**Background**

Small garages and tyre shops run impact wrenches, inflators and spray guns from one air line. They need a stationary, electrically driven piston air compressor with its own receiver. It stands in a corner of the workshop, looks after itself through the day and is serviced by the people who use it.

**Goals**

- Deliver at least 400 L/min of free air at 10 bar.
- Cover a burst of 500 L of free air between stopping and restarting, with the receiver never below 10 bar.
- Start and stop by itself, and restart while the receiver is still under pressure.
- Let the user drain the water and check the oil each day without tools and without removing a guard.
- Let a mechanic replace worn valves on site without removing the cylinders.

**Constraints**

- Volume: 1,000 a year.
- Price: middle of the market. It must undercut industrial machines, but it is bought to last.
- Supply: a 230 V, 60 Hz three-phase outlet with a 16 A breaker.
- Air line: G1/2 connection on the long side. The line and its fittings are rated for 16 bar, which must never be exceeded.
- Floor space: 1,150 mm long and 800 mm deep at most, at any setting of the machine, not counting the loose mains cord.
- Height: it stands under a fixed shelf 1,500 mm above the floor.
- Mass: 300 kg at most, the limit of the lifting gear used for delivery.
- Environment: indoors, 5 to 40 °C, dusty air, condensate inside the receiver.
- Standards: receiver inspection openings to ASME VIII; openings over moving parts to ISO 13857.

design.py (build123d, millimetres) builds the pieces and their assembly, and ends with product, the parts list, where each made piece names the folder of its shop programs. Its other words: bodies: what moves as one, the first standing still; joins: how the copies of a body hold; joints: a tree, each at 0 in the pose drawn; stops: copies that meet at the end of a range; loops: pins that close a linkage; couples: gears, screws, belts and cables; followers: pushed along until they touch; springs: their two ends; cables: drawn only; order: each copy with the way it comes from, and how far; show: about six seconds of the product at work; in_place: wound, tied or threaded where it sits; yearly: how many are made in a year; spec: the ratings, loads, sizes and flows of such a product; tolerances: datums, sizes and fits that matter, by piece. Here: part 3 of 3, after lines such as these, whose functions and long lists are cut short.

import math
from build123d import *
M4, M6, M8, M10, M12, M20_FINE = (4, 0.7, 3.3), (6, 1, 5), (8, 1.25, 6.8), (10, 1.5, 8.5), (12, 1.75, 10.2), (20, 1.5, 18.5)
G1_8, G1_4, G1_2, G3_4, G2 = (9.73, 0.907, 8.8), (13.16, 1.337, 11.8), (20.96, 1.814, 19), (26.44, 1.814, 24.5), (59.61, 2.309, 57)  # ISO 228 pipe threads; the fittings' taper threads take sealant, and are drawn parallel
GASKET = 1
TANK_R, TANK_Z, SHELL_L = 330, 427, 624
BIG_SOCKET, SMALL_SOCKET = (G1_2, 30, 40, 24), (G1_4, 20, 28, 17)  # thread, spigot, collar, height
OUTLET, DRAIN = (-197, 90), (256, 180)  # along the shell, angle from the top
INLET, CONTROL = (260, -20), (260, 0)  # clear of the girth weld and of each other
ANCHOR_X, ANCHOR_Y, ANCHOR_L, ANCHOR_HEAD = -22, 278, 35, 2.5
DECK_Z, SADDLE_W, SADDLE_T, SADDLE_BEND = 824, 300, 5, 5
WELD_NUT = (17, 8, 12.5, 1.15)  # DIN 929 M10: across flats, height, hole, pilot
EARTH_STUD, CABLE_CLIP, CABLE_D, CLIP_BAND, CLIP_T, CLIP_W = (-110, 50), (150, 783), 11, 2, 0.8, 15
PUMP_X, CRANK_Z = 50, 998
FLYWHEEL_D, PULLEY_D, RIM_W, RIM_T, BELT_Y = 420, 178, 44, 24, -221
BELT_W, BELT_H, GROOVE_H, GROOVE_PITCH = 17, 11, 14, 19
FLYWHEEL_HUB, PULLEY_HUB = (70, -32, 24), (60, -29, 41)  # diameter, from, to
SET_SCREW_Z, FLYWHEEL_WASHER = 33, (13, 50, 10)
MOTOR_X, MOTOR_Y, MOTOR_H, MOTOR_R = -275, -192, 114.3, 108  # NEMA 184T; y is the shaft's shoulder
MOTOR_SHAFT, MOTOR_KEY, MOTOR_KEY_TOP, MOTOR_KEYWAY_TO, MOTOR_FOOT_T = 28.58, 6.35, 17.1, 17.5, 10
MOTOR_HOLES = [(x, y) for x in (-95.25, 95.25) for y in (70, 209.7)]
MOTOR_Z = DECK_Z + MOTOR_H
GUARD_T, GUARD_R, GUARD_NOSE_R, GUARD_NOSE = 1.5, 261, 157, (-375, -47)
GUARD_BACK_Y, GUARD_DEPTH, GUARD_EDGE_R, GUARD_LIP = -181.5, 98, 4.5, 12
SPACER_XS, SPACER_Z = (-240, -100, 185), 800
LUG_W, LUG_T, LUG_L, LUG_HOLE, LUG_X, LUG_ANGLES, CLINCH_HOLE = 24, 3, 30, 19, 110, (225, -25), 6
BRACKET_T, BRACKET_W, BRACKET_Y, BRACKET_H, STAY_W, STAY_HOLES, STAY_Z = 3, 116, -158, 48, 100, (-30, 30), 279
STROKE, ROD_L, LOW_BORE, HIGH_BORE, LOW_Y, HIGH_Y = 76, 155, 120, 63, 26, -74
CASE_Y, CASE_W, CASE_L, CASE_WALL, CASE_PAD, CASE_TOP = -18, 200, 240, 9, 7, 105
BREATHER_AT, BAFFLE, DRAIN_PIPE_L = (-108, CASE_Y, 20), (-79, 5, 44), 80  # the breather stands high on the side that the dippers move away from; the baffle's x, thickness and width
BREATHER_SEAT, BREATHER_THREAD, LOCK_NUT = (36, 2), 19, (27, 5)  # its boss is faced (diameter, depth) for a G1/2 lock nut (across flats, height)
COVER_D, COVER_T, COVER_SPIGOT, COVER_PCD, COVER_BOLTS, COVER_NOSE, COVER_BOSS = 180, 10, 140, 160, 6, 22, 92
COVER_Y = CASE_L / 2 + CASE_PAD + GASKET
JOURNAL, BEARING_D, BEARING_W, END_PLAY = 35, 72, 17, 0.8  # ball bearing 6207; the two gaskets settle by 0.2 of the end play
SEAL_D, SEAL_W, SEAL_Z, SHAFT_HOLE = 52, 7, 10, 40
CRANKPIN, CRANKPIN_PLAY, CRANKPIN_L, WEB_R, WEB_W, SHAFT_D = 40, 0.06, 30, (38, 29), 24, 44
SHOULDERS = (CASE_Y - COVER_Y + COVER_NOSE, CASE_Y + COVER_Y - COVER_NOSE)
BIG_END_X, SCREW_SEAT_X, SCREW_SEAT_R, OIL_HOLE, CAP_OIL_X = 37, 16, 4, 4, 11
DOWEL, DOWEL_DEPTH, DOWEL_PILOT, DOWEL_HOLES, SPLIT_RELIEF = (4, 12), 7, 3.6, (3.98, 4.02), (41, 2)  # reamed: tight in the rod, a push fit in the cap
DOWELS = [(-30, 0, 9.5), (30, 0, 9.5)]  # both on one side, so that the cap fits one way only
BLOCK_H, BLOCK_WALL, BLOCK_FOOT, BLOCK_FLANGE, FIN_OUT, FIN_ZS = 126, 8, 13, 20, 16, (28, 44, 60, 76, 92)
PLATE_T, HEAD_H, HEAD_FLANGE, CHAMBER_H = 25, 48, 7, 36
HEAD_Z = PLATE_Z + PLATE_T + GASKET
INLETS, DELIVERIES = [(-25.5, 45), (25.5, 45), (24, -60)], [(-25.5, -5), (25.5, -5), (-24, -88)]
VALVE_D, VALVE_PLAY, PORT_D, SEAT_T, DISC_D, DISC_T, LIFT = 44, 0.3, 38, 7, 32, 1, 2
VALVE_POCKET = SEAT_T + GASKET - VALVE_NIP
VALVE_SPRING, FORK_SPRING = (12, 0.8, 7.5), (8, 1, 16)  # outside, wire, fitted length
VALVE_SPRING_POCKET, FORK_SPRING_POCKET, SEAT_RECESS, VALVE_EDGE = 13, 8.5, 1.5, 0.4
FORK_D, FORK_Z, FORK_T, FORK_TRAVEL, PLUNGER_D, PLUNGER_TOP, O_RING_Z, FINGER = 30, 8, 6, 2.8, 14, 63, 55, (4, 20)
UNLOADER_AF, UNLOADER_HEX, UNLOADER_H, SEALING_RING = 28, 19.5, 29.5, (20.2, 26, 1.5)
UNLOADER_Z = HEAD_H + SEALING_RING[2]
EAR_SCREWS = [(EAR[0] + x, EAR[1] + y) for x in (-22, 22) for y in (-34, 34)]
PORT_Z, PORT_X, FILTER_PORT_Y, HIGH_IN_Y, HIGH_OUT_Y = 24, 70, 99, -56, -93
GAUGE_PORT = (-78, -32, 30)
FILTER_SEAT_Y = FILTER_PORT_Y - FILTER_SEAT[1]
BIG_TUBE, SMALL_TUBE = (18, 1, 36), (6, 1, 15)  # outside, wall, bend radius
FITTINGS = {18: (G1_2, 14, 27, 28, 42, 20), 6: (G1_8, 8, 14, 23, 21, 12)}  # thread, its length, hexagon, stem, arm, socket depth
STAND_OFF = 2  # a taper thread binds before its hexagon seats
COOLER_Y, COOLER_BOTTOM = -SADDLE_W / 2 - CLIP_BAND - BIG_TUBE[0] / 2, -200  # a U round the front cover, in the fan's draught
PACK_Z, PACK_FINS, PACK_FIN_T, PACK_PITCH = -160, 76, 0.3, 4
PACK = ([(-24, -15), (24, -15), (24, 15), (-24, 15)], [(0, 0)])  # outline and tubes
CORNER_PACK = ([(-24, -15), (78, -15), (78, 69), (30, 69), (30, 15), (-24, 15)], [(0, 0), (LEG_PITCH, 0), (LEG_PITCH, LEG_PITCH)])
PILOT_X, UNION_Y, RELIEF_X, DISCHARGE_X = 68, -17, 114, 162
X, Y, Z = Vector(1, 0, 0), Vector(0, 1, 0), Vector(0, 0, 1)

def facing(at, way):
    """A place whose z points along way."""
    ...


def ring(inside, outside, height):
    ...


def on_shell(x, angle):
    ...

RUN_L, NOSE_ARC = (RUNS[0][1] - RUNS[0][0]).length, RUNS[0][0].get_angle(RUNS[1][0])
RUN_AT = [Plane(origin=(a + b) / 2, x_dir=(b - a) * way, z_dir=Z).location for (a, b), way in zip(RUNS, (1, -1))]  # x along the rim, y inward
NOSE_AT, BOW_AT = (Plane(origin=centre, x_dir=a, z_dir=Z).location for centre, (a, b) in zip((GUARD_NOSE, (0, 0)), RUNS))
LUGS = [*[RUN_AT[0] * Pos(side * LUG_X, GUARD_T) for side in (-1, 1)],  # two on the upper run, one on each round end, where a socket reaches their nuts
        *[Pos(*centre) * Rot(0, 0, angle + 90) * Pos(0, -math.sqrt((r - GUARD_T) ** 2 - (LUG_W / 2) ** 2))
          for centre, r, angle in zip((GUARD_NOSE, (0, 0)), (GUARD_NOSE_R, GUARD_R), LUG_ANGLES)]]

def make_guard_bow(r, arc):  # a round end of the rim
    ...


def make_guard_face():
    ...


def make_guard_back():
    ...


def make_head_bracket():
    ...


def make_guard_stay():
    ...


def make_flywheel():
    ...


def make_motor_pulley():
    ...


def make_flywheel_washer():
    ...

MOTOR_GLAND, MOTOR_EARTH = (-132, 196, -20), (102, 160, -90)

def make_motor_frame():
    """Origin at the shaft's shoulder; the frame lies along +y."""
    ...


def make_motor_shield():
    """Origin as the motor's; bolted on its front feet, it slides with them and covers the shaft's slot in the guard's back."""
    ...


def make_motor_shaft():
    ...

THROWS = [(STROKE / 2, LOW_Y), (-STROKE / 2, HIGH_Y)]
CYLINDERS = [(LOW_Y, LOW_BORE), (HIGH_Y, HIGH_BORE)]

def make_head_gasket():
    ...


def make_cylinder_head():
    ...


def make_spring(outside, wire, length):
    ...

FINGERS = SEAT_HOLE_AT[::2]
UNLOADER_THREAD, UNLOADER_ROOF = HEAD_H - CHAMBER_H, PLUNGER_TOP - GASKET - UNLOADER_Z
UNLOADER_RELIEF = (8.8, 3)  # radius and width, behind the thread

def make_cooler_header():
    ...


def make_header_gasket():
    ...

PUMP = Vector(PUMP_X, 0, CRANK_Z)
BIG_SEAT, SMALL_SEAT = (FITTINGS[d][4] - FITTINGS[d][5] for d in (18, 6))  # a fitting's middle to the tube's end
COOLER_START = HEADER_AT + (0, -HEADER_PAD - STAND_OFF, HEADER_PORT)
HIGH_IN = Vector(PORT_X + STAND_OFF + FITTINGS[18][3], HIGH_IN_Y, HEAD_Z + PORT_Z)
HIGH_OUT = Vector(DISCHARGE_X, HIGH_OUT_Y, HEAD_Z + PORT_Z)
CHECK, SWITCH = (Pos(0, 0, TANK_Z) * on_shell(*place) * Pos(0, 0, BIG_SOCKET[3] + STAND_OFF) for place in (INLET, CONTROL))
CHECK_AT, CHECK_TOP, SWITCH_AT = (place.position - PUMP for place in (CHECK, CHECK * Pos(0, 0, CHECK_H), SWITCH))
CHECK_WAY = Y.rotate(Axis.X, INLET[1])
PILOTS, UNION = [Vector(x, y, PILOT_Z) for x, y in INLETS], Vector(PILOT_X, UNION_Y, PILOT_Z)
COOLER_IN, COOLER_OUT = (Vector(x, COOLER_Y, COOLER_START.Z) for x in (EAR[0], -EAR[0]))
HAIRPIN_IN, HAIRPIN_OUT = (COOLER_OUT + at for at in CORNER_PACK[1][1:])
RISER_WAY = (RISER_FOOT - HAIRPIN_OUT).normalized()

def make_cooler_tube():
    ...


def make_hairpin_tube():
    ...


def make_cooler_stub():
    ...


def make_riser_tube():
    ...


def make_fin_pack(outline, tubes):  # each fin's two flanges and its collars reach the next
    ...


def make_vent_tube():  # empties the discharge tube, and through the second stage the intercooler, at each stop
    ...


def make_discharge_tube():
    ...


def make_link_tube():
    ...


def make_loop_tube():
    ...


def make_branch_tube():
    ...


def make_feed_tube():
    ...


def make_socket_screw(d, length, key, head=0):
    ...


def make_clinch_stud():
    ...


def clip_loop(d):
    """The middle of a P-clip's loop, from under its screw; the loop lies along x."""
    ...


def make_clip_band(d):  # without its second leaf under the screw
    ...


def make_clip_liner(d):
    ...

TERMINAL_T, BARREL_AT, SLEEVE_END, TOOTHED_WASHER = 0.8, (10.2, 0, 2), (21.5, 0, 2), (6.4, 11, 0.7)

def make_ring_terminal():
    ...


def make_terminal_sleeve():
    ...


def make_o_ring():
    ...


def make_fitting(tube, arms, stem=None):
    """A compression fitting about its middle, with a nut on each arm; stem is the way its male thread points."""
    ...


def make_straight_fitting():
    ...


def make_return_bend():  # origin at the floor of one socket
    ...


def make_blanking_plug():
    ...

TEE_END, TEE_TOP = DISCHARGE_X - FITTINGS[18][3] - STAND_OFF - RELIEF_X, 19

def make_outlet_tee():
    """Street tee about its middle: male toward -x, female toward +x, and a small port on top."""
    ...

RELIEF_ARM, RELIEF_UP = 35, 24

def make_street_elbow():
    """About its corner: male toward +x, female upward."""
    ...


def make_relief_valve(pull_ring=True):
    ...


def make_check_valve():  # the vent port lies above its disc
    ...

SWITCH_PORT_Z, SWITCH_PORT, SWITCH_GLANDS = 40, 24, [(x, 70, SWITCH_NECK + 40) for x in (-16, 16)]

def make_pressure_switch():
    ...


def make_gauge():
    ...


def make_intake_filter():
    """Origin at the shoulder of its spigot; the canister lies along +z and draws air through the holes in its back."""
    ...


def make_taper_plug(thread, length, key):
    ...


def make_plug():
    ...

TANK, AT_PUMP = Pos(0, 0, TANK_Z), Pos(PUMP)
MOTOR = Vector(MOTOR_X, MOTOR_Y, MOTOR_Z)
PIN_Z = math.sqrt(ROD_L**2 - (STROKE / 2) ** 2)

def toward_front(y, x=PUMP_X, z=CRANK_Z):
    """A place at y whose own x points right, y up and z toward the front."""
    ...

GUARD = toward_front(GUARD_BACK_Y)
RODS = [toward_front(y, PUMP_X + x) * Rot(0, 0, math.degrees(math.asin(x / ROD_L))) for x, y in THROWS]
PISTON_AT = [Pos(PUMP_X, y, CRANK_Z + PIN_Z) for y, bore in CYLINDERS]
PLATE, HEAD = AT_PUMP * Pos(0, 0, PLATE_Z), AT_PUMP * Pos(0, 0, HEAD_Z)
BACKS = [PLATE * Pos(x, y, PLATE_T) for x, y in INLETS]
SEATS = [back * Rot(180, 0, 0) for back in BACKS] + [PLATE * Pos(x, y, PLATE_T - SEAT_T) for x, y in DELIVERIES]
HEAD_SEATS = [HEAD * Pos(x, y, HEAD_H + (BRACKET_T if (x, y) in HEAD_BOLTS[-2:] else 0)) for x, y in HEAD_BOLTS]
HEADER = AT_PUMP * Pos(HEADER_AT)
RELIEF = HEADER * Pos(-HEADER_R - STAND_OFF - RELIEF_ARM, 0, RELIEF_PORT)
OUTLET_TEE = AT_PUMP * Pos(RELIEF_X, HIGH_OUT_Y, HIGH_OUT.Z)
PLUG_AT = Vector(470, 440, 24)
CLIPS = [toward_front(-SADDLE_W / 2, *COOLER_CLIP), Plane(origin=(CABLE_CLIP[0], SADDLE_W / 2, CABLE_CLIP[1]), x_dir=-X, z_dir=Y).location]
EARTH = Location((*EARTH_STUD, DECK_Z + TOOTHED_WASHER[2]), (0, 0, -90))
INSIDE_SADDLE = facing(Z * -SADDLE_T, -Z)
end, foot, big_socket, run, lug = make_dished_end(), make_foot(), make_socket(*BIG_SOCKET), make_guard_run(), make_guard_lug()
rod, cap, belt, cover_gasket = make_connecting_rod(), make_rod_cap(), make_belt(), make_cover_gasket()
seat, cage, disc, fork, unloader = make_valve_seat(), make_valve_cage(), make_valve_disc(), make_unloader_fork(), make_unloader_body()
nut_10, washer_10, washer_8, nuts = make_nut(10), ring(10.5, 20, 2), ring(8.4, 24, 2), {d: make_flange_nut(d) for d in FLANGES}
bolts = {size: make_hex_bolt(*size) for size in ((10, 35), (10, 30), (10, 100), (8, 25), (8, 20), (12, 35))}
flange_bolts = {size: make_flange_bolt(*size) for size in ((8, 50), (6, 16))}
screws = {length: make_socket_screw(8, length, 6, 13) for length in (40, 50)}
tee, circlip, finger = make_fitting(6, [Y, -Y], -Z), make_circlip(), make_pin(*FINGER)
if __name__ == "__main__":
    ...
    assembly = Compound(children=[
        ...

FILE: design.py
        *[place * Pos(0, 0, -SEAT_RECESS) * make_spring(*FORK_SPRING) for place in BACKS],  # Fork spring
        *[place * fork for place in BACKS],  # Unloader fork
        *[place * Pos(x, y, FORK_Z + FORK_T - FINGER[1]) * finger for place in BACKS for x, y in FINGERS],  # Fork finger
        *[place * Pos(0, 0, O_RING_Z) * make_o_ring() for place in BACKS],  # O-ring

        HEAD * Pos(0, 0, -GASKET) * make_head_gasket(),  # Head gasket-1
        HEAD * make_cylinder_head(),  # Cylinder head-1
        HEAD * Pos(0, 0, HEAD_H) * make_head_bracket(),  # Head bracket-1
        *[place * washer_10 for place in HEAD_SEATS],  # Head washer
        *[place * Pos(0, 0, 2) * bolts[10, 100] for place in HEAD_SEATS],  # Head bolt
        *[HEAD * Pos(x, y, HEAD_H) * ring(*SEALING_RING) for x, y in INLETS],  # Sealing ring
        *[HEAD * Pos(x, y, UNLOADER_Z) * unloader for x, y in INLETS],  # Unloader body
        HEAD * facing(GAUGE_PORT, -Y) * make_taper_plug(G1_8, 8, 5),  # Gauge port plug-1
        HEAD * Location((0, FILTER_SEAT_Y, PORT_Z), (-90, 0, 0)) * make_intake_filter(),  # Intake filter-1
        HEADER * make_header_gasket(),  # Header gasket-1
        HEADER * make_cooler_header(),  # Cooler header-1
        *[HEAD * Pos(x, y, HEAD_FLANGE) * screws[50] for x, y in EAR_SCREWS],  # Header screw
        RELIEF * make_street_elbow(),  # Street elbow-1
        RELIEF * Pos(0, 0, RELIEF_UP + STAND_OFF) * make_relief_valve(),  # Interstage relief valve-1
        AT_PUMP * facing(COOLER_START, -Y) * make_straight_fitting(),  # Cooler fitting-1

        AT_PUMP * facing(COOLER_IN + Y * BIG_SEAT, Y) * make_cooler_stub(),  # Cooler stub-1
        *[AT_PUMP * Plane(origin=at, x_dir=way, z_dir=Z).location * make_fitting(18, [X, -Z]) for at, way in ((COOLER_IN, Y), (HAIRPIN_OUT, RISER_WAY))],  # Union elbow
        AT_PUMP * make_cooler_tube(),  # Cooler tube-1
        AT_PUMP * Pos(COOLER_OUT - Z * BIG_SEAT) * make_return_bend(),  # Return bend-1
        AT_PUMP * make_hairpin_tube(),  # Hairpin tube-1
        AT_PUMP * Pos(COOLER_IN.X, COOLER_Y, PACK_Z) * make_fin_pack(*PACK),  # Fin pack-1

        AT_PUMP * Pos(COOLER_OUT.X, COOLER_Y, PACK_Z) * make_fin_pack(*CORNER_PACK),  # Corner fin pack-1
        AT_PUMP * make_riser_tube(),  # Riser tube-1
        CLIPS[0] * make_clip_band(BIG_TUBE[0]),  # Cooler clip-1
        CLIPS[0] * make_clip_liner(BIG_TUBE[0]),  # Cooler clip liner-1
        CLIPS[1] * make_clip_band(CABLE_D),  # Cable clip-1
        CLIPS[1] * make_clip_liner(CABLE_D),  # Cable clip liner-1
        *[place * Pos(0, 0, CLIP_T) * flange_bolts[6, 16] for place in CLIPS],  # Clip bolt
        *[place * INSIDE_SADDLE * nuts[6] for place in CLIPS],  # Clip nut
        Pos(*EARTH_STUD, DECK_Z) * ring(*TOOTHED_WASHER),  # Earth washer-1
        EARTH * make_ring_terminal(),  # Earth terminal-1
        EARTH * make_terminal_sleeve(),  # Terminal sleeve-1
        EARTH * Pos(0, 0, TERMINAL_T) * flange_bolts[6, 16],  # Earth bolt-1
        Pos(*EARTH_STUD, DECK_Z) * INSIDE_SADDLE * nuts[6],  # Earth nut-1
        *[AT_PUMP * place * make_fitting(18, [-Z], -X) for place in (Pos(HIGH_IN), Pos(HIGH_OUT) * Rot(90 + INLET[1], 0, 0))],  # Tube elbow
        OUTLET_TEE * make_outlet_tee(),  # Outlet tee-1
        OUTLET_TEE * Pos(0, 0, TEE_TOP + STAND_OFF) * make_relief_valve(False),  # Discharge relief valve-1
        AT_PUMP * make_discharge_tube(),  # Discharge tube-1
        CHECK * make_check_valve(),  # Check valve-1
        AT_PUMP * make_vent_tube(),  # Vent tube-1
        *[AT_PUMP * Pos(at) * tee for at in PILOTS[:2]],  # Pilot tee
        AT_PUMP * Pos(PILOTS[2]) * make_fitting(6, [X], -Z),  # Pilot elbow-1
        AT_PUMP * Pos(UNION) * make_fitting(6, [Y, -Y, -Z]),  # Union tee-1
        AT_PUMP * facing(PILOTS[0] + Y * FITTINGS[6][4], Y) * make_blanking_plug(),  # Blanking plug-1
        AT_PUMP * make_link_tube(),  # Link tube-1
        AT_PUMP * make_loop_tube(),  # Loop tube-1
        AT_PUMP * make_branch_tube(),  # Branch tube-1
        AT_PUMP * make_feed_tube(),  # Feed tube-1
        SWITCH * make_pressure_switch(),  # Pressure switch-1
        SWITCH * Rot(0, 0, -90) * Location((0, SWITCH_PORT + STAND_OFF, SWITCH_PORT_Z), (-90, 0, 180)) * make_gauge(),  # Pressure gauge-1
        SWITCH * facing((0, SWITCH_PORT + STAND_OFF, SWITCH_PORT_Z), Y) * make_relief_valve(),  # Safety valve-1
        facing(PLUG_AT, Y) * make_plug(),  # Mains plug-1
        Pos(MOTOR) * make_motor_frame(),  # Motor frame-1
        Pos(MOTOR) * make_motor_shield(),  # Motor shield-1
        toward_front(MOTOR_Y, MOTOR_X, MOTOR_Z) * make_motor_shaft(),  # Motor shaft-1
        *[Pos(MOTOR_X + x, MOTOR_Y + y, DECK_Z + MOTOR_FOOT_T + (BRACKET_T if (x, y) in MOTOR_HOLES[::2] else 0)) * bolts[10, 35] for x, y in MOTOR_HOLES],  # Motor bolt
        *[Pos(MOTOR_X + x, MOTOR_Y + y, DECK_Z) * INSIDE_SADDLE * nuts[10] for x, y in MOTOR_HOLES],  # Motor nut
        toward_front(BELT_Y, MOTOR_X, MOTOR_Z) * make_motor_pulley(),  # Motor pulley-1
        facing((MOTOR_X + MOTOR_KEY_TOP + 12, BELT_Y - SET_SCREW_Z, MOTOR_Z), X) * make_socket_screw(8, 12, 4),  # Set screw, thread lock-1
        toward_front(BELT_Y) * make_flywheel(),  # Flywheel-1
        toward_front(BELT_Y - FLYWHEEL_HUB[2]) * make_flywheel_washer(),  # Flywheel washer-1
        toward_front(BELT_Y - FLYWHEEL_HUB[2] - FLYWHEEL_WASHER[2]) * bolts[12, 35],  # Flywheel bolt, thread lock-1
        *[toward_front(BELT_Y + side * GROOVE_PITCH / 2) * belt for side in (1, -1)],  # Belt
        GUARD * Pos(0, 0, -GUARD_T) * make_guard_back(),  # Guard back-1
        AT_PUMP * make_guard_stay(),  # Guard stay-1
        *[toward_front(BRACKET_Y - BRACKET_T, PUMP_X + x, CRANK_Z + STAY_Z) * washer_8 for x in STAY_HOLES],  # Stay washer
        *[toward_front(BRACKET_Y - BRACKET_T - 2, PUMP_X + x, CRANK_Z + STAY_Z) * bolts[8, 20] for x in STAY_HOLES],  # Stay bolt
        *[facing((PUMP_X + x, BRACKET_Y + BRACKET_T, CRANK_Z + STAY_Z), Y) * nuts[8] for x in STAY_HOLES],  # Stay nut
        *[toward_front(-SADDLE_W / 2, x, SPACER_Z) * ring(8.4, 18, -SADDLE_W / 2 - GUARD_BACK_Y - GUARD_T) for x in SPACER_XS],  # Guard spacer
        *[toward_front(GUARD_BACK_Y, x, SPACER_Z) * flange_bolts[8, 50] for x in SPACER_XS],  # Guard bolt
        *[facing((x, SADDLE_T - SADDLE_W / 2, SPACER_Z), Y) * nuts[8] for x in SPACER_XS],  # Guard nut
        *[GUARD * place * run for place in RUN_AT],  # Guard run
        GUARD * NOSE_AT * make_guard_bow(GUARD_NOSE_R, NOSE_ARC),  # Guard nose-1
        GUARD * BOW_AT * make_guard_bow(GUARD_R, 360 - NOSE_ARC),  # Guard bow-1
        GUARD * Pos(0, 0, GUARD_DEPTH - 2 * GUARD_T) * make_guard_face(),  # Guard face-1
        *[GUARD * place * lug for place in LUGS],  # Guard lug
        *[GUARD * place * facing((0, LUG_HOLE, LUG_T), -Z) * make_clinch_stud() for place in LUGS],  # Guard stud
        *[GUARD * place * facing((0, LUG_HOLE, -GUARD_T), -Z) * nuts[6] for place in LUGS],  # Stud nut
    ])


# ---------------------------------------------------------------- product
def named(piece, *numbers):
    return [f"{piece}-{n}" for n in numbers]


def every(piece, count):
    return named(piece, *range(1, count + 1))


def put(copies, way, travel):
    return {"put": copies if isinstance(copies, list) else [copies], "from": list(way), "travel": travel}


def led(copy, *path):
    return {"put": [copy], "path": [list(move) for move in path]}


def point(place, *at):
    return list((place * Pos(*at)).position)


def way_of(place, *direction):
    return list((place * Pos(*direction)).position - place.position)


def thread(kind, male, start, end):
    return {"male": male, "d": kind[0], "pitch": kind[1], "from": list(start), "to": list(end)}


def spigot(kind, length):
    return [thread(kind, True, (0, 0, 0), (0, 0, -length))]


def stem(tube, way):
    kind, length, across, reach = FITTINGS[tube][:4]
    return [thread(kind, True, way * reach, way * (reach + length))]


def made(folder, material, finish, **more):
    return {"folder": folder, "material": material, "finish": finish, **more}


def unit(name, material, finish, **more):
    return {"bought": name, "material": material, "finish": finish, **more}


def flange_bolt(kind, length, plain=0):
    return unit(f"hex flange bolt M{kind[0]} x {length}, class 8.8, zinc plated, DIN 6921", "steel, class 8.8", "zinc steel", threads=[thread(kind, True, Z * -plain, Z * -length)])


def flange_nut(kind):
    return unit(f"serrated flange nut M{kind[0]}, class 8, zinc plated, DIN 6923", "steel, class 8", "zinc steel", threads=[thread(kind, False, (0, 0, 0), Z * kind[0])])


def piston_steps(k, size, pin):
    """Rod, cap and piston of one cylinder go in through the crankcase's mouth."""
    side, along, out = (1, -1)[k], Vector(way_of(RODS[k], 0, 1, 0)), Y * (1, -1)[k]
    rings = [*every(f"{size} piston ring", 2), f"{size} oil ring-1"]
    return [{"group": f"rod {k + 1}", "steps": [{"put": [f"Connecting rod-{k + 1}"]}, put(f"Small end bush-{k + 1}", Y, 30), put(named("Rod dowel", 2 * k + 1, 2 * k + 2), -along, 15)]},
            led(f"Rod cap-{k + 1}", along * -22, Vector(way_of(RODS[k], -76 * side, 0, 0)), Z * 280), put(f"@rod {k + 1}", along, 130),
            *[put(named(piece, 2 * k + 1, 2 * k + 2), along, 160) for piece in ("Rod washer", "Rod screw, thread lock")],
            {"group": f"piston {k + 1}", "steps": [{"put": [f"{size} piston-1"]}, {"put": rings, "in_place": "opened"}, {"put": [f"Circlip-{3 * k + 1}"], "in_place": "opened"}]},
            put(f"@piston {k + 1}", Z, 60), put(f"{pin} piston pin-1", out, 130), {"put": [f"Circlip-{k + 2}"], "in_place": "opened"}]


def valve_steps(k):
    """A valve is screwed together on the bench, and dropped onto its gasket."""
    stack = [put(f"{piece}-{k + 1}", way_of(SEATS[k], 0, 0, 1), 20) for piece in ("Valve disc", "Valve spring", "Valve cage", "Valve screw, thread lock")]
    return [put(f"Valve gasket-{k + 1}", Z, 15), {"group": f"valve {k + 1}", "steps": [{"put": [f"Valve seat-{k + 1}"]}, *stack]}, put(f"@valve {k + 1}", Z, 30)]


RED, BLACK = "#c8161d paint", "black paint"
RIM = [*every("Guard run", 2), "Guard nose-1", "Guard bow-1"]
VALVES, FORKS = range(len(SEATS)), range(len(INLETS))
ALL_OPEN = {**{f"fork {k + 1}": FORK_TRAVEL for k in FORKS}, **{f"disc {k + 1}": LIFT for k in VALVES}}

product = {
    "name": "Two-stage belt-driven air compressor, 5 HP, 300 L",
    "yearly": 1000,
    "pieces": {
        "Shell": made("shell", "pressure vessel steel P355GH", RED),
        "Dished end": made("dished_end", "pressure vessel steel P355GH", RED),
        "Socket": made("socket", "mild steel S235", RED),
        "Drain socket": made("drain_socket", "mild steel S235", RED),
        "Inspection socket": made("inspection_socket", "mild steel S235", RED),
        "Backing ring": made("backing_ring", "mild steel S235", "steel"),
        "Foot": made("foot", "mild steel S235", RED),
        "Saddle": made("saddle", "mild steel S235", RED),
        "Guard run": made("guard_run", "steel DC01", BLACK),
        "Guard nose": made("guard_nose", "steel DC01", BLACK),
        "Guard bow": made("guard_bow", "steel DC01", BLACK),
        "Guard face": made("guard_face", "steel DC01", BLACK),
        "Guard back": made("guard_back", "steel DC01", BLACK),
        "Guard lug": made("guard_lug", "mild steel S235", BLACK),
        "Guard stay": made("guard_stay", "mild steel S235", BLACK),
        "Head bracket": made("head_bracket", "mild steel S235", BLACK),
        "Motor shield": made("motor_shield", "mild steel S235", BLACK),
        "Flywheel": made("flywheel", "cast iron", BLACK),
        "Motor pulley": made("motor_pulley", "cast iron", BLACK),
        "Flywheel washer": made("flywheel_washer", "mild steel S235", "zinc steel"),
        "Crankcase": made("crankcase", "cast iron", BLACK),
        "Front cover": made("front_cover", "cast iron", BLACK),
        "Rear cover": made("rear_cover", "cast iron", BLACK),
        "Crankshaft": made("crankshaft", "ductile iron", "ground steel"),
        "Connecting rod": made("connecting_rod", "aluminium A356", "aluminium"),
        "Rod cap": made("rod_cap", "aluminium A356", "aluminium"),
        "Large piston": made("large_piston", "aluminium A356", "aluminium"),
        "Small piston": made("small_piston", "cast iron", "cast iron"),  # iron, which brings its weight near the large one's
        "Long piston pin": made("long_piston_pin", "case-hardening steel 16MnCr5", "ground steel"),
        "Short piston pin": made("short_piston_pin", "case-hardening steel 16MnCr5", "ground steel"),
        "Cylinder block": made("cylinder_block", "cast iron", BLACK),
        "Valve plate": made("valve_plate", "cast iron", BLACK),
        "Cylinder head": made("cylinder_head", "cast iron", BLACK, threads=[thread(M20_FINE, False, (x, y, HEAD_H), (x, y, CHAMBER_H)) for x, y in INLETS]),
        "Cooler header": made("cooler_header", "cast iron", BLACK),
        "Valve seat": made("valve_seat", "stainless steel 420", "ground steel"),
        "Valve cage": made("valve_cage", "stainless steel 420", "stainless steel"),
        "Valve disc": made("valve_disc", "stainless spring steel 301", "stainless steel"),
        "Valve spring": made("valve_spring", "stainless steel 304", "stainless steel"),
        "Fork spring": made("fork_spring", "stainless steel 304", "stainless steel"),
        "Unloader fork": made("unloader_fork", "stainless steel 303", "stainless steel"),
        "Unloader body": made("unloader_body", "brass C360", BLACK, threads=[thread(M20_FINE, True, (0, 0, -UNLOADER_RELIEF[1]), (0, 0, -UNLOADER_THREAD))]),
        **{f"{name} gasket": made(f"{name.lower()}_gasket", "card", "dark grey card") for name in ("Cover", "Base", "Header")},
        **{f"{name} gasket": made(f"{name.lower()}_gasket", "reinforced graphite sheet", "dark grey card") for name in ("Cylinder", "Head", "Valve")},  # stands the second stage's heat
        **{f"{name} tube": made(f"{name.lower()}_tube", "copper", "copper") for name in ("Cooler", "Hairpin", "Riser", "Discharge", "Vent")},
        **{f"{name} tube": made(f"{name.lower()}_tube", "copper", BLACK) for name in ("Link", "Loop", "Branch", "Feed")},
        "Cooler stub": made("cooler_stub", "copper", "copper"),
        "Fin pack": made("fin_pack", "aluminium 3003-H14", "aluminium"),
        "Corner fin pack": made("corner_fin_pack", "aluminium 3003-H14", "aluminium"),
        "Motor frame": unit("foot motor NEMA 184T, 3.7 kW, 1750 rpm, 230 V three-phase, IP55", "cast iron", BLACK, grams=40000),
        "Motor shaft": unit("foot motor NEMA 184T, 3.7 kW, 1750 rpm, 230 V three-phase, IP55", "steel C45", "steel"),
        "Belt": unit("V-belt B, 17 x 11, inside length 1575", "rubber", "black rubber", flexible=True),
        "Bearing outer ring": unit("ball bearing 6207, 35 x 72 x 17", "bearing steel 100Cr6", "ground steel"),
        "Bearing inner ring": unit("ball bearing 6207, 35 x 72 x 17", "bearing steel 100Cr6", "ground steel"),
        "Shaft seal": unit("rotary shaft seal 35 x 52 x 7, type A, nbr", "rubber NBR", "black rubber"),
        "Key": unit("parallel key DIN6885 A 10 x 8 x 45, steel C45", "steel C45", "bright steel"),
        "Small end bush": unit("wrapped composite bush 20 x 23 x 25, with oil hole", "mild steel strip with sintered bronze and PTFE lining", "bronze"),
        "Circlip": unit("bore circlip DIN 472 20 x 1, groove 21 x 1.1", "spring steel", "blackened steel", flexible=True),
        "Large piston ring": unit("piston ring 120 x 3", "cast iron", "blackened steel", flexible=True),
        "Large oil ring": unit("oil control piston ring 120 x 3", "cast iron", "blackened steel", flexible=True),
        "Small piston ring": unit("piston ring 63 x 3", "cast iron", "blackened steel", flexible=True),
        "Small oil ring": unit("oil control piston ring 63 x 3", "cast iron", "blackened steel", flexible=True),
        "O-ring": {"bought": "ORING 10x2", "material": "rubber FKM"},
        "Sealing ring": unit("flat sealing ring DIN 7603 20 x 26 x 1.5, copper, for M20", "copper, annealed", "copper"),
        "Fork finger": {"bought": "ISO2338 4x20"},
        "Rod dowel": {"bought": "ISO2338 4x12"},
        "Weld nut": unit("hexagon weld nut DIN 929 M10, unplated", "mild steel S235", RED, threads=[thread(M10, False, Z * -WELD_NUT[3], Z * WELD_NUT[1])]),
        "Inspection plug": unit("square-head pipe plug R2, EN 10242", "malleable cast iron", RED, threads=spigot(G2, 20)),
        "Oil drain pipe": unit("hexagon extension R1/4 x 80, male and female", "brass", "brass", threads=[*spigot(G1_4, 10), thread(G1_4, False, Z * DRAIN_PIPE_L, Z * (DRAIN_PIPE_L - 13))]),
        "Return bend": unit("copper return bend, 18 mm brazing sockets, 54 centres", "copper", "copper"),
        "Intake filter": unit("intake filter silencer 160, paper element, G3/4", "steel DC01", BLACK, grams=700, threads=spigot(G3_4, 15)),
        "Oil glass": unit("oil sight glass G1/2", "brass", "brass", threads=spigot(G1_2, 12)),
        "Breather": unit("oil filler with breather cap G1/2", "aluminium", BLACK, threads=spigot(G1_2, BREATHER_THREAD)),
        "Breather nut": unit("hex lock nut G1/2, 27 across flats, 5 high", "brass", "nickel", threads=[thread(G1_2, False, (0, 0, 0), Z * LOCK_NUT[1])]),
        "Oil drain plug": unit("taper screw plug DIN906 R1/4, steel, hexagon socket 7", "mild steel S235", "blackened steel", threads=spigot(G1_4, 10)),
        "Gauge port plug": unit("taper screw plug DIN906 R1/8, steel, hexagon socket 5", "mild steel S235", "blackened steel", threads=spigot(G1_8, 8)),
        "Street elbow": unit("street elbow R1/4", "brass", BLACK, threads=[thread(G1_4, True, X * RELIEF_ARM, X * (RELIEF_ARM + 10)), thread(G1_4, False, Z * RELIEF_UP, Z * (RELIEF_UP - 12))]),
        "Outlet tee": unit("street tee R1/2 with G1/4 branch", "brass", BLACK, threads=[
            thread(G1_2, True, X * (PORT_X + STAND_OFF - RELIEF_X), X * (PORT_X + STAND_OFF - RELIEF_X - 14)), thread(G1_2, False, X * TEE_END, X * (TEE_END - 15)),
            thread(G1_4, False, Z * TEE_TOP, Z * 8)]),
        "Interstage relief valve": unit("safety valve R1/4, 5 bar, with pull ring", "brass", "copper", threads=spigot(G1_4, 10)),
        "Discharge relief valve": unit("safety valve R1/4, 15 bar", "brass", BLACK, threads=spigot(G1_4, 10)),
        "Safety valve": unit("safety valve R1/4, 13.8 bar, with pull ring", "brass", "brass", threads=spigot(G1_4, 10)),
        "Drain cock": unit("drain cock R1/4", "brass", "brass", threads=spigot(G1_4, 10)),

        "Check valve": unit("tank check valve R1/2, 18 mm compression inlet, 6 mm vent port", "brass", "brass", threads=spigot(G1_2, 14)),
        "Cooler fitting": unit("straight compression fitting R1/2, 18 mm tube", "brass", "brass", threads=spigot(G1_2, 14)),
        "Tube elbow": unit("compression elbow R1/2, 18 mm tube", "brass", BLACK, threads=stem(18, -X)),
        "Pilot tee": unit("compression branch tee R1/8, 6 mm tube", "brass", BLACK, threads=stem(6, -Z)),
        "Pilot elbow": unit("compression elbow R1/8, 6 mm tube", "brass", BLACK, threads=stem(6, -Z)),
        "Union elbow": unit("compression union elbow, 18 mm tube", "brass", "brass"),
        "Union tee": unit("compression union tee, 6 mm tube", "brass", BLACK),
        "Blanking plug": unit("blanking plug for 6 mm compression fittings", "brass", "nickel"),
        "Pressure switch": unit("pressure switch 10 to 12.1 bar, three-pole 230 V 20 A, with overload relay, vent valve, three-way unloader pilot valve and cable glands, R1/2", "PA6-GF30 V0", "black plastic", grams=900, threads=[
            *spigot(G1_2, 14), *[thread(G1_4, False, Z * SWITCH_PORT_Z + way * SWITCH_PORT, Z * SWITCH_PORT_Z + way * (SWITCH_PORT - 12)) for way in (X, Y)]]),
        "Pressure gauge": unit("receiver gauge, 50 dial, 0 to 16 bar, long R1/4 stem behind", "brass", "stainless steel", grams=110, threads=spigot(G1_4, 10)),
        "Mains plug": unit("industrial mains plug 3P+E, 230 V 16 A, with cord 4 x 2.5 mm2", "PA6", "blue plastic"),  # the socket's 16 A breaker is the fuse
        "Earth terminal": unit("crimp ring terminal M6, blue, 1.5-2.5 mm2", "copper, tinned", "tin"),
        "Terminal sleeve": unit("crimp ring terminal M6, blue, 1.5-2.5 mm2", "pvc", "blue plastic"),
        "Earth washer": unit("toothed lock washer DIN 6798 A 6.4", "spring steel", "zinc steel"),  # bites through the paint; drawn plain

        **{f"{name} clip{part}": unit(f"P-clip DIN 3016, {d} x 15, silicone lined, for M6", material, finish, flexible=True) for name, d in (("Cooler", BIG_TUBE[0]), ("Cable", CABLE_D))
           for part, material, finish in (("", "steel DC01", "zinc steel"), (" liner", "silicone", "black rubber"))},
        "Guard bolt": flange_bolt(M8, 50, 28), "Clip bolt": flange_bolt(M6, 16, 2), "Earth bolt": flange_bolt(M6, 16, 2),
        "Motor nut": flange_nut(M10), "Guard nut": flange_nut(M8), "Stay nut": flange_nut(M8), "Stud nut": flange_nut(M6), "Clip nut": flange_nut(M6), "Earth nut": flange_nut(M6),
        "Foot bolt": unit("flat-head elevator bolt M10 x 35, zinc plated", "mild steel S235", "zinc steel", threads=spigot(M10, ANCHOR_L)),
        "Foot washer": unit("large or penny washer ISO7093 M10, 30 x 2.5, zinc steel", "mild steel S235", "zinc steel"),
        "Stay washer": unit("large or penny washer ISO7093 M8, 24 x 2, zinc steel", "mild steel S235", "zinc steel"),
        "Guard spacer": unit("spacer sleeve 8.4 x 18 x 30, zinc steel", "mild steel S235", "zinc steel"),
        **{name: {"bought": size} for name, size in {
            "Foot nut": "ISO4032 M10", "Motor bolt": "ISO4017 M10x35", "Pump washer": "ISO7089 M10", "Pump bolt, thread lock": "ISO4017 M10x35",
            "Block bolt": "ISO4017 M10x30", "Rod washer": "ISO7089 M8", "Set screw, thread lock": "ISO4026 M8x12", "Stay bolt": "ISO4017 M8x20", "Guard stud": "STUD M6x20"}.items()},
        "Cover bolt, thread lock": {"bought": "ISO4017 M8x25"},  # the compound also keeps the oil from creeping along the through holes
        "Rod screw, thread lock": {"bought": "ISO4762 M8x40"},  # tightened to 12 N m
        "Flywheel bolt, thread lock": {"bought": "ISO4017 M12x35"},
        "Valve screw, thread lock": {"bought": "ISO10642 M4x16", "material": "stainless steel 304", "finish": "stainless steel"},
        "Head washer": {"bought": "ISO7089 M10", "finish": "blackened steel"},
        "Head bolt": {"bought": "ISO4017 M10x100", "finish": "blackened steel"},
        "Header screw": {"bought": "ISO4762 M8x50", "finish": "blackened steel"},
    },
    "bodies": {
        "frame": ["Shell-1"],
        "rotor": ["Motor shaft-1", "Motor pulley-1", "Set screw, thread lock-1"],
        "crank": ["Crankshaft-1", "Key-1", "Flywheel-1", "Flywheel washer-1", "Flywheel bolt, thread lock-1", *every("Bearing inner ring", 2)],
        **{f"rod {n}": [f"Connecting rod-{n}", f"Rod cap-{n}", f"Small end bush-{n}",
                        *[copy for piece in ("Rod dowel", "Rod washer", "Rod screw, thread lock") for copy in named(piece, 2 * n - 1, 2 * n)]] for n in (1, 2)},
        **{f"piston {n}": [f"{size} piston-1", f"{pin} piston pin-1", *named("Circlip", 2 * n - 1, 2 * n), *every(f"{size} piston ring", 2), f"{size} oil ring-1"]
           for n, size, pin in ((1, "Large", "Long"), (2, "Small", "Short"))},  # pins and rings float in their pistons
        **{f"disc {k + 1}": [f"Valve disc-{k + 1}"] for k in VALVES},
        **{f"fork {k + 1}": [f"Unloader fork-{k + 1}", f"O-ring-{k + 1}", *named("Fork finger", *range(3 * k + 1, 3 * k + 4))] for k in FORKS},
    },
    "joins": [
        *[[copy, "Shell-1", "weld"] for copy in [*every("Backing ring", 2), *every("Dished end", 2), *every("Socket", 3), *every("Inspection socket", 2),
                                                 "Drain socket-1", *every("Foot", 4), "Saddle-1"]],  # submerged arc and MIG
        *[[copy, "Saddle-1", "weld"] for copy in every("Weld nut", 4)],  # projection welds
        *[[copy, "Guard face-1", "weld"] for copy in RIM],  # spot welds through the lip
        *[[run_, copy, "weld"] for run_ in RIM[:2] for copy in RIM[2:]], ["Guard stay-1", "Guard back-1", "weld"],  # MIG
        *[[lug_, RIM[k], "weld"] for lug_, k in zip(every("Guard lug", 4), (0, 0, 2, 3))],
        *[[f"Guard stud-{k + 1}", f"Guard lug-{k + 1}", "press"] for k in range(len(LUGS))],  # the guard hangs on them while its nuts are started
        ["Fin pack-1", "Cooler tube-1", "crimp"],  # the tubes are expanded into the fins' collars
        *[[copy, tube, how] for copy, how in (("Corner fin pack-1", "crimp"), ("Return bend-1", "solder")) for tube in ("Cooler tube-1", "Hairpin tube-1")],  # brazed by torch
        ["Cooler clip liner-1", "Cooler tube-1", "clamp"],
        *[[f"Rod dowel-{n + 1}", f"Connecting rod-{n // 2 + 1}", "press"] for n in range(4)],
        *[[ring_, "Crankshaft-1", "press"] for ring_ in every("Bearing inner ring", 2)], ["Shaft seal-1", "Front cover-1", "press"],
        *[[f"Small end bush-{n}", f"Connecting rod-{n}", "press"] for n in (1, 2)],
        *[[f"Fork finger-{n + 1}", f"Unloader fork-{n // 3 + 1}", "press"] for n in range(9)],
        *[[f"{tube}-1", fitting, "crimp"] for tube, ends in {  # compression joints: a nut swages an olive onto the tube, and can be undone
            "Cooler stub": ("Cooler fitting-1", "Union elbow-1"), "Cooler tube": ("Union elbow-1",), "Hairpin tube": ("Union elbow-2",),
            "Riser tube": ("Union elbow-2", "Tube elbow-1"), "Vent tube": ("Check valve-1", "Pressure switch-1"),
            "Discharge tube": ("Tube elbow-2", "Check valve-1"), "Link tube": ("Pilot tee-1", "Pilot tee-2"),
            "Loop tube": ("Pilot tee-2", "Union tee-1"), "Branch tube": ("Pilot elbow-1", "Union tee-1"), "Feed tube": ("Union tee-1", "Pressure switch-1"),
            "Blanking plug": ("Pilot tee-1",)}.items() for fitting in ends],
    ],
    "joints": [  # the motor's slide in its slots is bolted fast once the belts are tight, and is no joint
        {"name": "motor", "type": "hinge", "on": "frame", "moves": "rotor", "at": list(MOTOR), "axis": [0, -1, 0]},
        {"name": "crank", "type": "hinge", "on": "frame", "moves": "crank", "at": list(PUMP), "axis": [0, -1, 0]},
        *[{"name": f"rod {k + 1}", "type": "hinge", "on": "crank", "moves": f"rod {k + 1}", "at": list(RODS[k].position), "axis": [0, -1, 0]} for k in (0, 1)],
        *[{"name": f"piston {k + 1}", "type": "slide", "on": "frame", "moves": f"piston {k + 1}", "at": list(PISTON_AT[k].position), "axis": [0, 0, 1],
           "range": [ROD_L - STROKE / 2 - PIN_Z, ROD_L + STROKE / 2 - PIN_Z]} for k in (0, 1)],
        *[{"name": f"disc {k + 1}", "type": "slide", "on": "frame", "moves": f"disc {k + 1}", "at": point(SEATS[k], 0, 0, SEAT_T), "axis": way_of(SEATS[k], 0, 0, 1),
           "range": [0, LIFT]} for k in VALVES],
        *[{"name": f"fork {k + 1}", "type": "slide", "on": "frame", "moves": f"fork {k + 1}", "at": point(BACKS[k], 0, 0, O_RING_Z), "axis": [0, 0, -1],
           "range": [0, FORK_TRAVEL]} for k in FORKS],
    ],
    "stops": [
        *[{"joint": f"disc {k + 1}", "at": at, "between": [f"Valve disc-{k + 1}", f"{stop}-{k + 1}"]} for k in VALVES for at, stop in ((0, "Valve seat"), (LIFT, "Valve cage"))],
        *[{"joint": f"fork {k + 1}", "at": at, "between": [f"Unloader fork-{k + 1}", f"{stop}-{k + 1}"]} for k in FORKS for at, stop in ((0, "Unloader body"), (FORK_TRAVEL, "Valve seat"))],
    ],
    "loops": [{"between": [f"rod {k + 1}", f"piston {k + 1}"], "at": list(PISTON_AT[k].position), "axis": [0, 1, 0]} for k in (0, 1)],
    "couples": [{"follows": "crank", "drive": "motor", "between": ["Flywheel-1", "Motor pulley-1"], "belt": "Belt-1"}],
    "followers": [{"joint": f"disc {k + 1}", "between": [f"Valve disc-{k + 1}", f"Fork finger-{3 * k + 1}"], "toward": -1} for k in FORKS],
    "springs": [
        *[{"copy": f"Valve spring-{k + 1}", "from": [f"disc {k + 1}", point(SEATS[k], 0, 0, SEAT_T + DISC_T)],
           "to": ["frame", point(SEATS[k], 0, 0, SEAT_T + DISC_T + VALVE_SPRING[2])]} for k in VALVES],
        *[{"copy": f"Fork spring-{k + 1}", "from": ["frame", point(BACKS[k], 0, 0, -SEAT_RECESS)], "to": [f"fork {k + 1}", point(BACKS[k], 0, 0, FORK_SPRING[2] - SEAT_RECESS)]} for k in FORKS],
    ],
    "cables": [  # motor cable and mains cord, each with three phases and earth; the saddle's own earth lead
        {"d": CABLE_D, "finish": "black rubber", "through": [["frame", list(at), list(way)] for at, way in (
            (MOTOR + MOTOR_GLAND, Y), (MOTOR + (-114, 287, -22), (0.4, 1, 0)), (MOTOR + (-50, 330, -30), X), (MOTOR + (100, 345, -65), (1, 0.2, -0.5)),
            ((-20, SADDLE_W / 2 + 9, DECK_Z - 20), (1, 0, -0.1)), (point(CLIPS[1], *clip_loop(CABLE_D)), X),
            ((212, 172, DECK_Z + 20), (0.4, 0.1, 1)), (point(SWITCH, SWITCH_GLANDS[0][0], 125, SWITCH_GLANDS[0][2]), -Y), (point(SWITCH, *SWITCH_GLANDS[0]), -Y))]},
        {"d": CABLE_D, "finish": "black rubber", "through": [["frame", list(at), list(way)] for at, way in (
            (point(SWITCH, *SWITCH_GLANDS[1]), Y), ((315, 190, 860), (0.3, 1, -1)), ((335, 345, TANK_Z), -Z), ((380, 350, 30), (0.7, 0.2, -0.5)), (PLUG_AT, Y))]},
        {"d": 3.6, "finish": "green plastic", "through": [["frame", list(MOTOR + MOTOR_EARTH), list(X)], *[["frame", point(EARTH, *at), list(Y)] for at in (SLEEVE_END, BARREL_AT)]]},
    ],
    "order": [
        {"put": ["Shell-1"]}, put("Socket-1", -Y, 20), put("Socket-2", way_of(CHECK, 0, 0, 1), 20), put("Socket-3", Z, 20), put("Drain socket-1", -Z, 20), put(every("Inspection socket", 2), Y, 20),
        *[put(f"{piece}-{n}", way, 20) for piece in ("Backing ring", "Dished end") for n, way in ((1, -X), (2, X))], put(every("Foot", 4), -Z, 150),
        {"group": "saddle", "steps": [{"put": ["Saddle-1"]}, put(every("Weld nut", 4), -Z, 110)]}, put("@saddle", Z, 60), put("Drain cock-1", -Z, 20), put(every("Inspection plug", 2), Y, 30),
        {"group": "pump", "steps": [
            {"put": ["Crankcase-1"]},
            {"group": "crankshaft", "steps": [{"put": ["Crankshaft-1"]}, put(["Bearing inner ring-1", "Bearing outer ring-1"], -Y, 130), put(["Bearing inner ring-2", "Bearing outer ring-2"], Y, 25)]},
            put("@crankshaft", -Y, 270), put("Cover gasket-1", -Y, 110), put("Cover gasket-2", Y, 10),
            {"group": "front cover", "steps": [{"put": ["Front cover-1"]}, put("Shaft seal-1", Y, 45)]},
            put("@front cover", -Y, 130), put("Rear cover-1", Y, 30), put(every("Cover bolt, thread lock", 6), -Y, 30), put(named("Cover bolt, thread lock", *range(7, 13)), Y, 30),
            put(["Oil glass-1", "Oil drain pipe-1"], Y, 40), put("Oil drain plug-1", Y, 15),
            {"group": "breather", "steps": [{"put": ["Breather-1"]}, put("Breather nut-1", X, 25)]}, put("@breather", -X, 40), put("Base gasket-1", Z, 5),
            *piston_steps(0, "Large", "Long"), *piston_steps(1, "Small", "Short"),
            put("Cylinder block-1", Z, 100), put(every("Block bolt", 6), Z, 150), put("Cylinder gasket-1", Z, 5), put("Valve plate-1", Z, 5),
            *[step for k in VALVES for step in valve_steps(k)], put(every("Fork spring", 3), Z, 10),
            *[step for k in FORKS for step in (
                {"group": f"fork {k + 1}", "steps": [{"put": [f"Unloader fork-{k + 1}"]}, put(named("Fork finger", *range(3 * k + 1, 3 * k + 4)), -Z, 20),
                                                     {"put": [f"O-ring-{k + 1}"], "in_place": "opened"}]}, put(f"@fork {k + 1}", Z, 30))],
            put("Head gasket-1", Z, 70), put("Cylinder head-1", Z, 70), put("Head bracket-1", Z, 50), put(every("Head washer", 6), Z, 30), put(every("Head bolt", 6), Z, 105),
            put(every("Sealing ring", 3), Z, 20), put(every("Unloader body", 3), Z, 35), put("Gauge port plug-1", -Y, 120), put("Intake filter-1", Y, 30), put("Tube elbow-1", X, 30),
            {"group": "intercooler", "steps": [{"put": ["Corner fin pack-1"]}, put(["Cooler tube-1", "Hairpin tube-1"], -Z, 335), put("Fin pack-1", Z, 335), put("Return bend-1", Z, 25),
                                               put(every("Union elbow", 2), Z, 25), put("Cooler stub-1", Y, 25), put("Riser tube-1", RISER_WAY, 25)]},
            {"group": "header", "steps": [{"put": ["Cooler header-1"]}, put("Cooler fitting-1", -Y, 20), put("@intercooler", -Y, 30),
                                          put("Street elbow-1", -X, 15), put("Interstage relief valve-1", Z, 40)]},
            led("@header", Z * -24, Y * -260), put("Header gasket-1", Y, 100), put(every("Header screw", 4), Z, 70),  # the gasket slides in before the flange is drawn up
            put("Outlet tee-1", X, 90), put("Tube elbow-2", X, 20), put("Discharge relief valve-1", Z, 20),
            put([*every("Pilot tee", 2), "Pilot elbow-1"], Z, 20), put("Blanking plug-1", Y, 20), led("Link tube-1", Y * -14, Z * 30),
            put("Branch tube-1", X, 30), led("Union tee-1", Y * 14, X * 40), put("Loop tube-1", Y, 120)]},
        put("@pump", Z, 50),
        *[led(f"{piece}-{n}", Z * 40, Y * way) for piece in ("Pump washer", "Pump bolt, thread lock") for n, way in ((1, 230), (3, 230), (2, 80), (4, 80))],
        put(["Motor frame-1", "Motor shaft-1"], Z, 20), put("Motor shield-1", -Y, 95),
        *[led(f"Motor bolt-{n}", Z * 35.5, X * x, Y * y) for n, x, y in ((1, -30, -90), (2, -30, 150), (3, 30, -90), (4, 30, 150))],
        *[led(f"Motor nut-{n}", Z * -32, X * -260) for n in (3, 4, 1, 2)],
        {"put": ["Cooler clip-1", "Cooler clip liner-1"], "in_place": "opened"}, put("Clip bolt-1", -Y, 20), led("Clip nut-1", Y * 14, X * 180),
        put(["Cable clip-1", "Cable clip liner-1"], Y, 10), put("Clip bolt-2", Y, 20), led("Clip nut-2", Y * -14, X * 70),
        put("Earth washer-1", Z, 10), put(["Earth terminal-1", "Terminal sleeve-1"], Z, 10), put("Earth bolt-1", Z, 20), led("Earth nut-1", Z * -42, Y * 140),
        put("Pressure switch-1", Z, 20), put("Pressure gauge-1", X, 20), put("Safety valve-1", Y, 20), put("Check valve-1", way_of(CHECK, 0, 0, 1), 20),
        led("Feed tube-1", Z * -13, X * 220), put("Vent tube-1", X, 70), put("Discharge tube-1", CHECK_WAY, 260),
        {"group": "guard back", "steps": [{"put": ["Guard back-1"]}, put("Guard stay-1", Y, 10)]},
        put(every("Guard spacer", 3), -Y, 10), put("@guard back", -Y, 100), put(every("Guard bolt", 3), -Y, 60),
        *[led(f"Guard nut-{n}", Y * 70, X * way) for n, way in ((1, -200), (2, 320), (3, 80))],
        put(every("Stay washer", 2), -Y, 10), put(every("Stay bolt", 2), -Y, 30), *[led(f"Stay nut-{n}", Y * 13, X * way) for n, way in ((1, -80), (2, 80))],
        led("Key-1", X * 8, Y * -70), put("Flywheel-1", -Y, 70), put("Flywheel washer-1", -Y, 10), put("Flywheel bolt, thread lock-1", -Y, 35),
        put("Motor pulley-1", -Y, 80), led("Set screw, thread lock-1", X * 20, Y * -30),
        {"put": every("Belt", 2), "in_place": "wound"},  # endless belts, slipped on with the motor slid in
        {"group": "guard", "steps": [{"put": ["Guard face-1"]}, *[put(copy, -Y, 110) for copy in RIM], *[step for n in (1, 2, 3, 4) for step in (
            {"group": f"lug {n}", "steps": [{"put": [f"Guard lug-{n}"]}, put(f"Guard stud-{n}", -Y, 25)]}, put(f"@lug {n}", Y, 30))]]},
        put("@guard", -Y, 110), put(every("Stud nut", 4), Y, 18),
        put("Mains plug-1", Y, 20),
        put(every("Foot bolt", 4), -Z, 40), *[led(f"{piece}-{n}", Z * 31, X * 80) for n in (1, 2, 3, 4) for piece in ("Foot washer", "Foot nut")],
    ],
    "show": [{"move": {"motor": 3600}, "seconds": 5, "steady": True}, {"move": {f"fork {k + 1}": FORK_TRAVEL for k in FORKS}, "seconds": 1}],
    "tolerances": {
        "Crankcase": {"general": "ISO 2768-mK", "datums": [[CASE_W / 2 - 20, CASE_Y, CASE_TOP], [0, CASE_Y - CASE_L / 2, COVER_SPIGOT / 2]],
                      "features": [feature for side in (-1, 1) for feature in ({"at": [0, CASE_Y + side * CASE_L / 2, COVER_SPIGOT / 2], "size": "H8", "position": 0.05},
                                                                               {"at": [0, CASE_Y + side * (COVER_Y - GASKET), COVER_PCD / 2], "place": 0.05})]},
        **{f"{end} cover": {"general": "ISO 2768-mK", "datums": [[0, COVER_PCD / 2, 0], [0, COVER_SPIGOT / 2 - 0.05, -4]], "features": [
            {"at": [0, COVER_SPIGOT / 2 - 0.05, -4], "size": "h7"}, {"at": [0, BEARING_D / 2, BEARING_W / 2 - COVER_NOSE], "size": "H7", "ra": 0.8},
            {"at": [0, BEARING_D / 2 - 2, BEARING_W - COVER_NOSE + play], "place": 0.05}, *seal]}
           for end, play, seal in (("Front", 0, [{"at": [0, SEAL_D / 2, SEAL_Z + SEAL_W / 2], "size": "H8", "ra": 1.6}]), ("Rear", END_PLAY, []))},  # DIN 3760
        "Crankshaft": {"general": "ISO 2768-mK", "datums": [[0, SHOULDERS[0], JOURNAL / 2 + 2], [0, SHOULDERS[0] - BEARING_W / 2, JOURNAL / 2]],
                       "features": [{"at": [0, SHOULDERS[1], JOURNAL / 2 + 2], "place": 0.1}, *[{"at": [x, y, (CRANKPIN - CRANKPIN_PLAY) / 2], "size": "h6", "ra": 0.4} for x, y in THROWS],
                                    *[{"at": [0, y + side * BEARING_W / 2, JOURNAL / 2], "size": "js5"} for y, side in zip(SHOULDERS, (-1, 1))]]},
        "Cylinder block": {"general": "ISO 2768-mK", "datums": [[90, 0, 0]],
                           "features": [{"at": [bore / 2, y, BLOCK_H / 2], "size": "H7", "ra": 0.4} for y, bore in CYLINDERS]},
        "Valve plate": {"general": "ISO 2768-mK", "datums": [[0, 90, PLATE_T]],
                        "features": [{"at": [x, y + VALVE_D / 2 - 1.5, PLATE_T - VALVE_POCKET], "place": 0.04} for x, y in INLETS + DELIVERIES]},
        "Valve seat": {"general": "ISO 2768-mK", "datums": [[0, 18, SEAT_T]], "features": [{"at": [0, 18, 0], "place": 0.02}]},
        **{piece: {"general": "ISO 2768-mK", "datums": [[BIG_END_X - 3, 0, -9], [0, CRANKPIN / 2, 0]],
                   "features": [{"at": [0, CRANKPIN / 2, 0], "size": "H7", "ra": 0.8}, *[{"at": [x, 3, z + hole / 2], "size": "H7", "position": 0.02} for x, y, z in DOWELS]]}
           for piece, hole in zip(("Connecting rod", "Rod cap"), DOWEL_HOLES)},
    },
    "spec": {
        "volts": 230, "watts": 3700, "rpm": 720, "size": [1002, None, 1370],
        "mates": [["Socket-1", "G1/2"]],
        "loads": [{"in": "Shell-1", "bar": 13.8}, {"joint": "crank", "newton_metres": 49}],
        "flows": [
            *[{"of": "air", "bar": bar, "in": list(start), "out": list(end), "open": ALL_OPEN, "shut": {joint: 0 for joint in ALL_OPEN}, "bore": LIFT} for bar, start, end in (
                (3.1, PUMP + (0, FILTER_PORT_Y - 5, HEAD_Z + PORT_Z), PUMP + COOLER_START), (12.1, PUMP + COOLER_START, PUMP + HIGH_OUT))],
            *[{"of": "air", "bar": 12.1, "in": list(start), "out": list(end), "bore": 13} for start, end in (
                (PUMP + HIGH_OUT, PUMP + CHECK_AT), (PUMP + CHECK_AT, point(TANK * on_shell(*OUTLET), 0, 0, BIG_SOCKET[3] - 4)))]],
    },
}
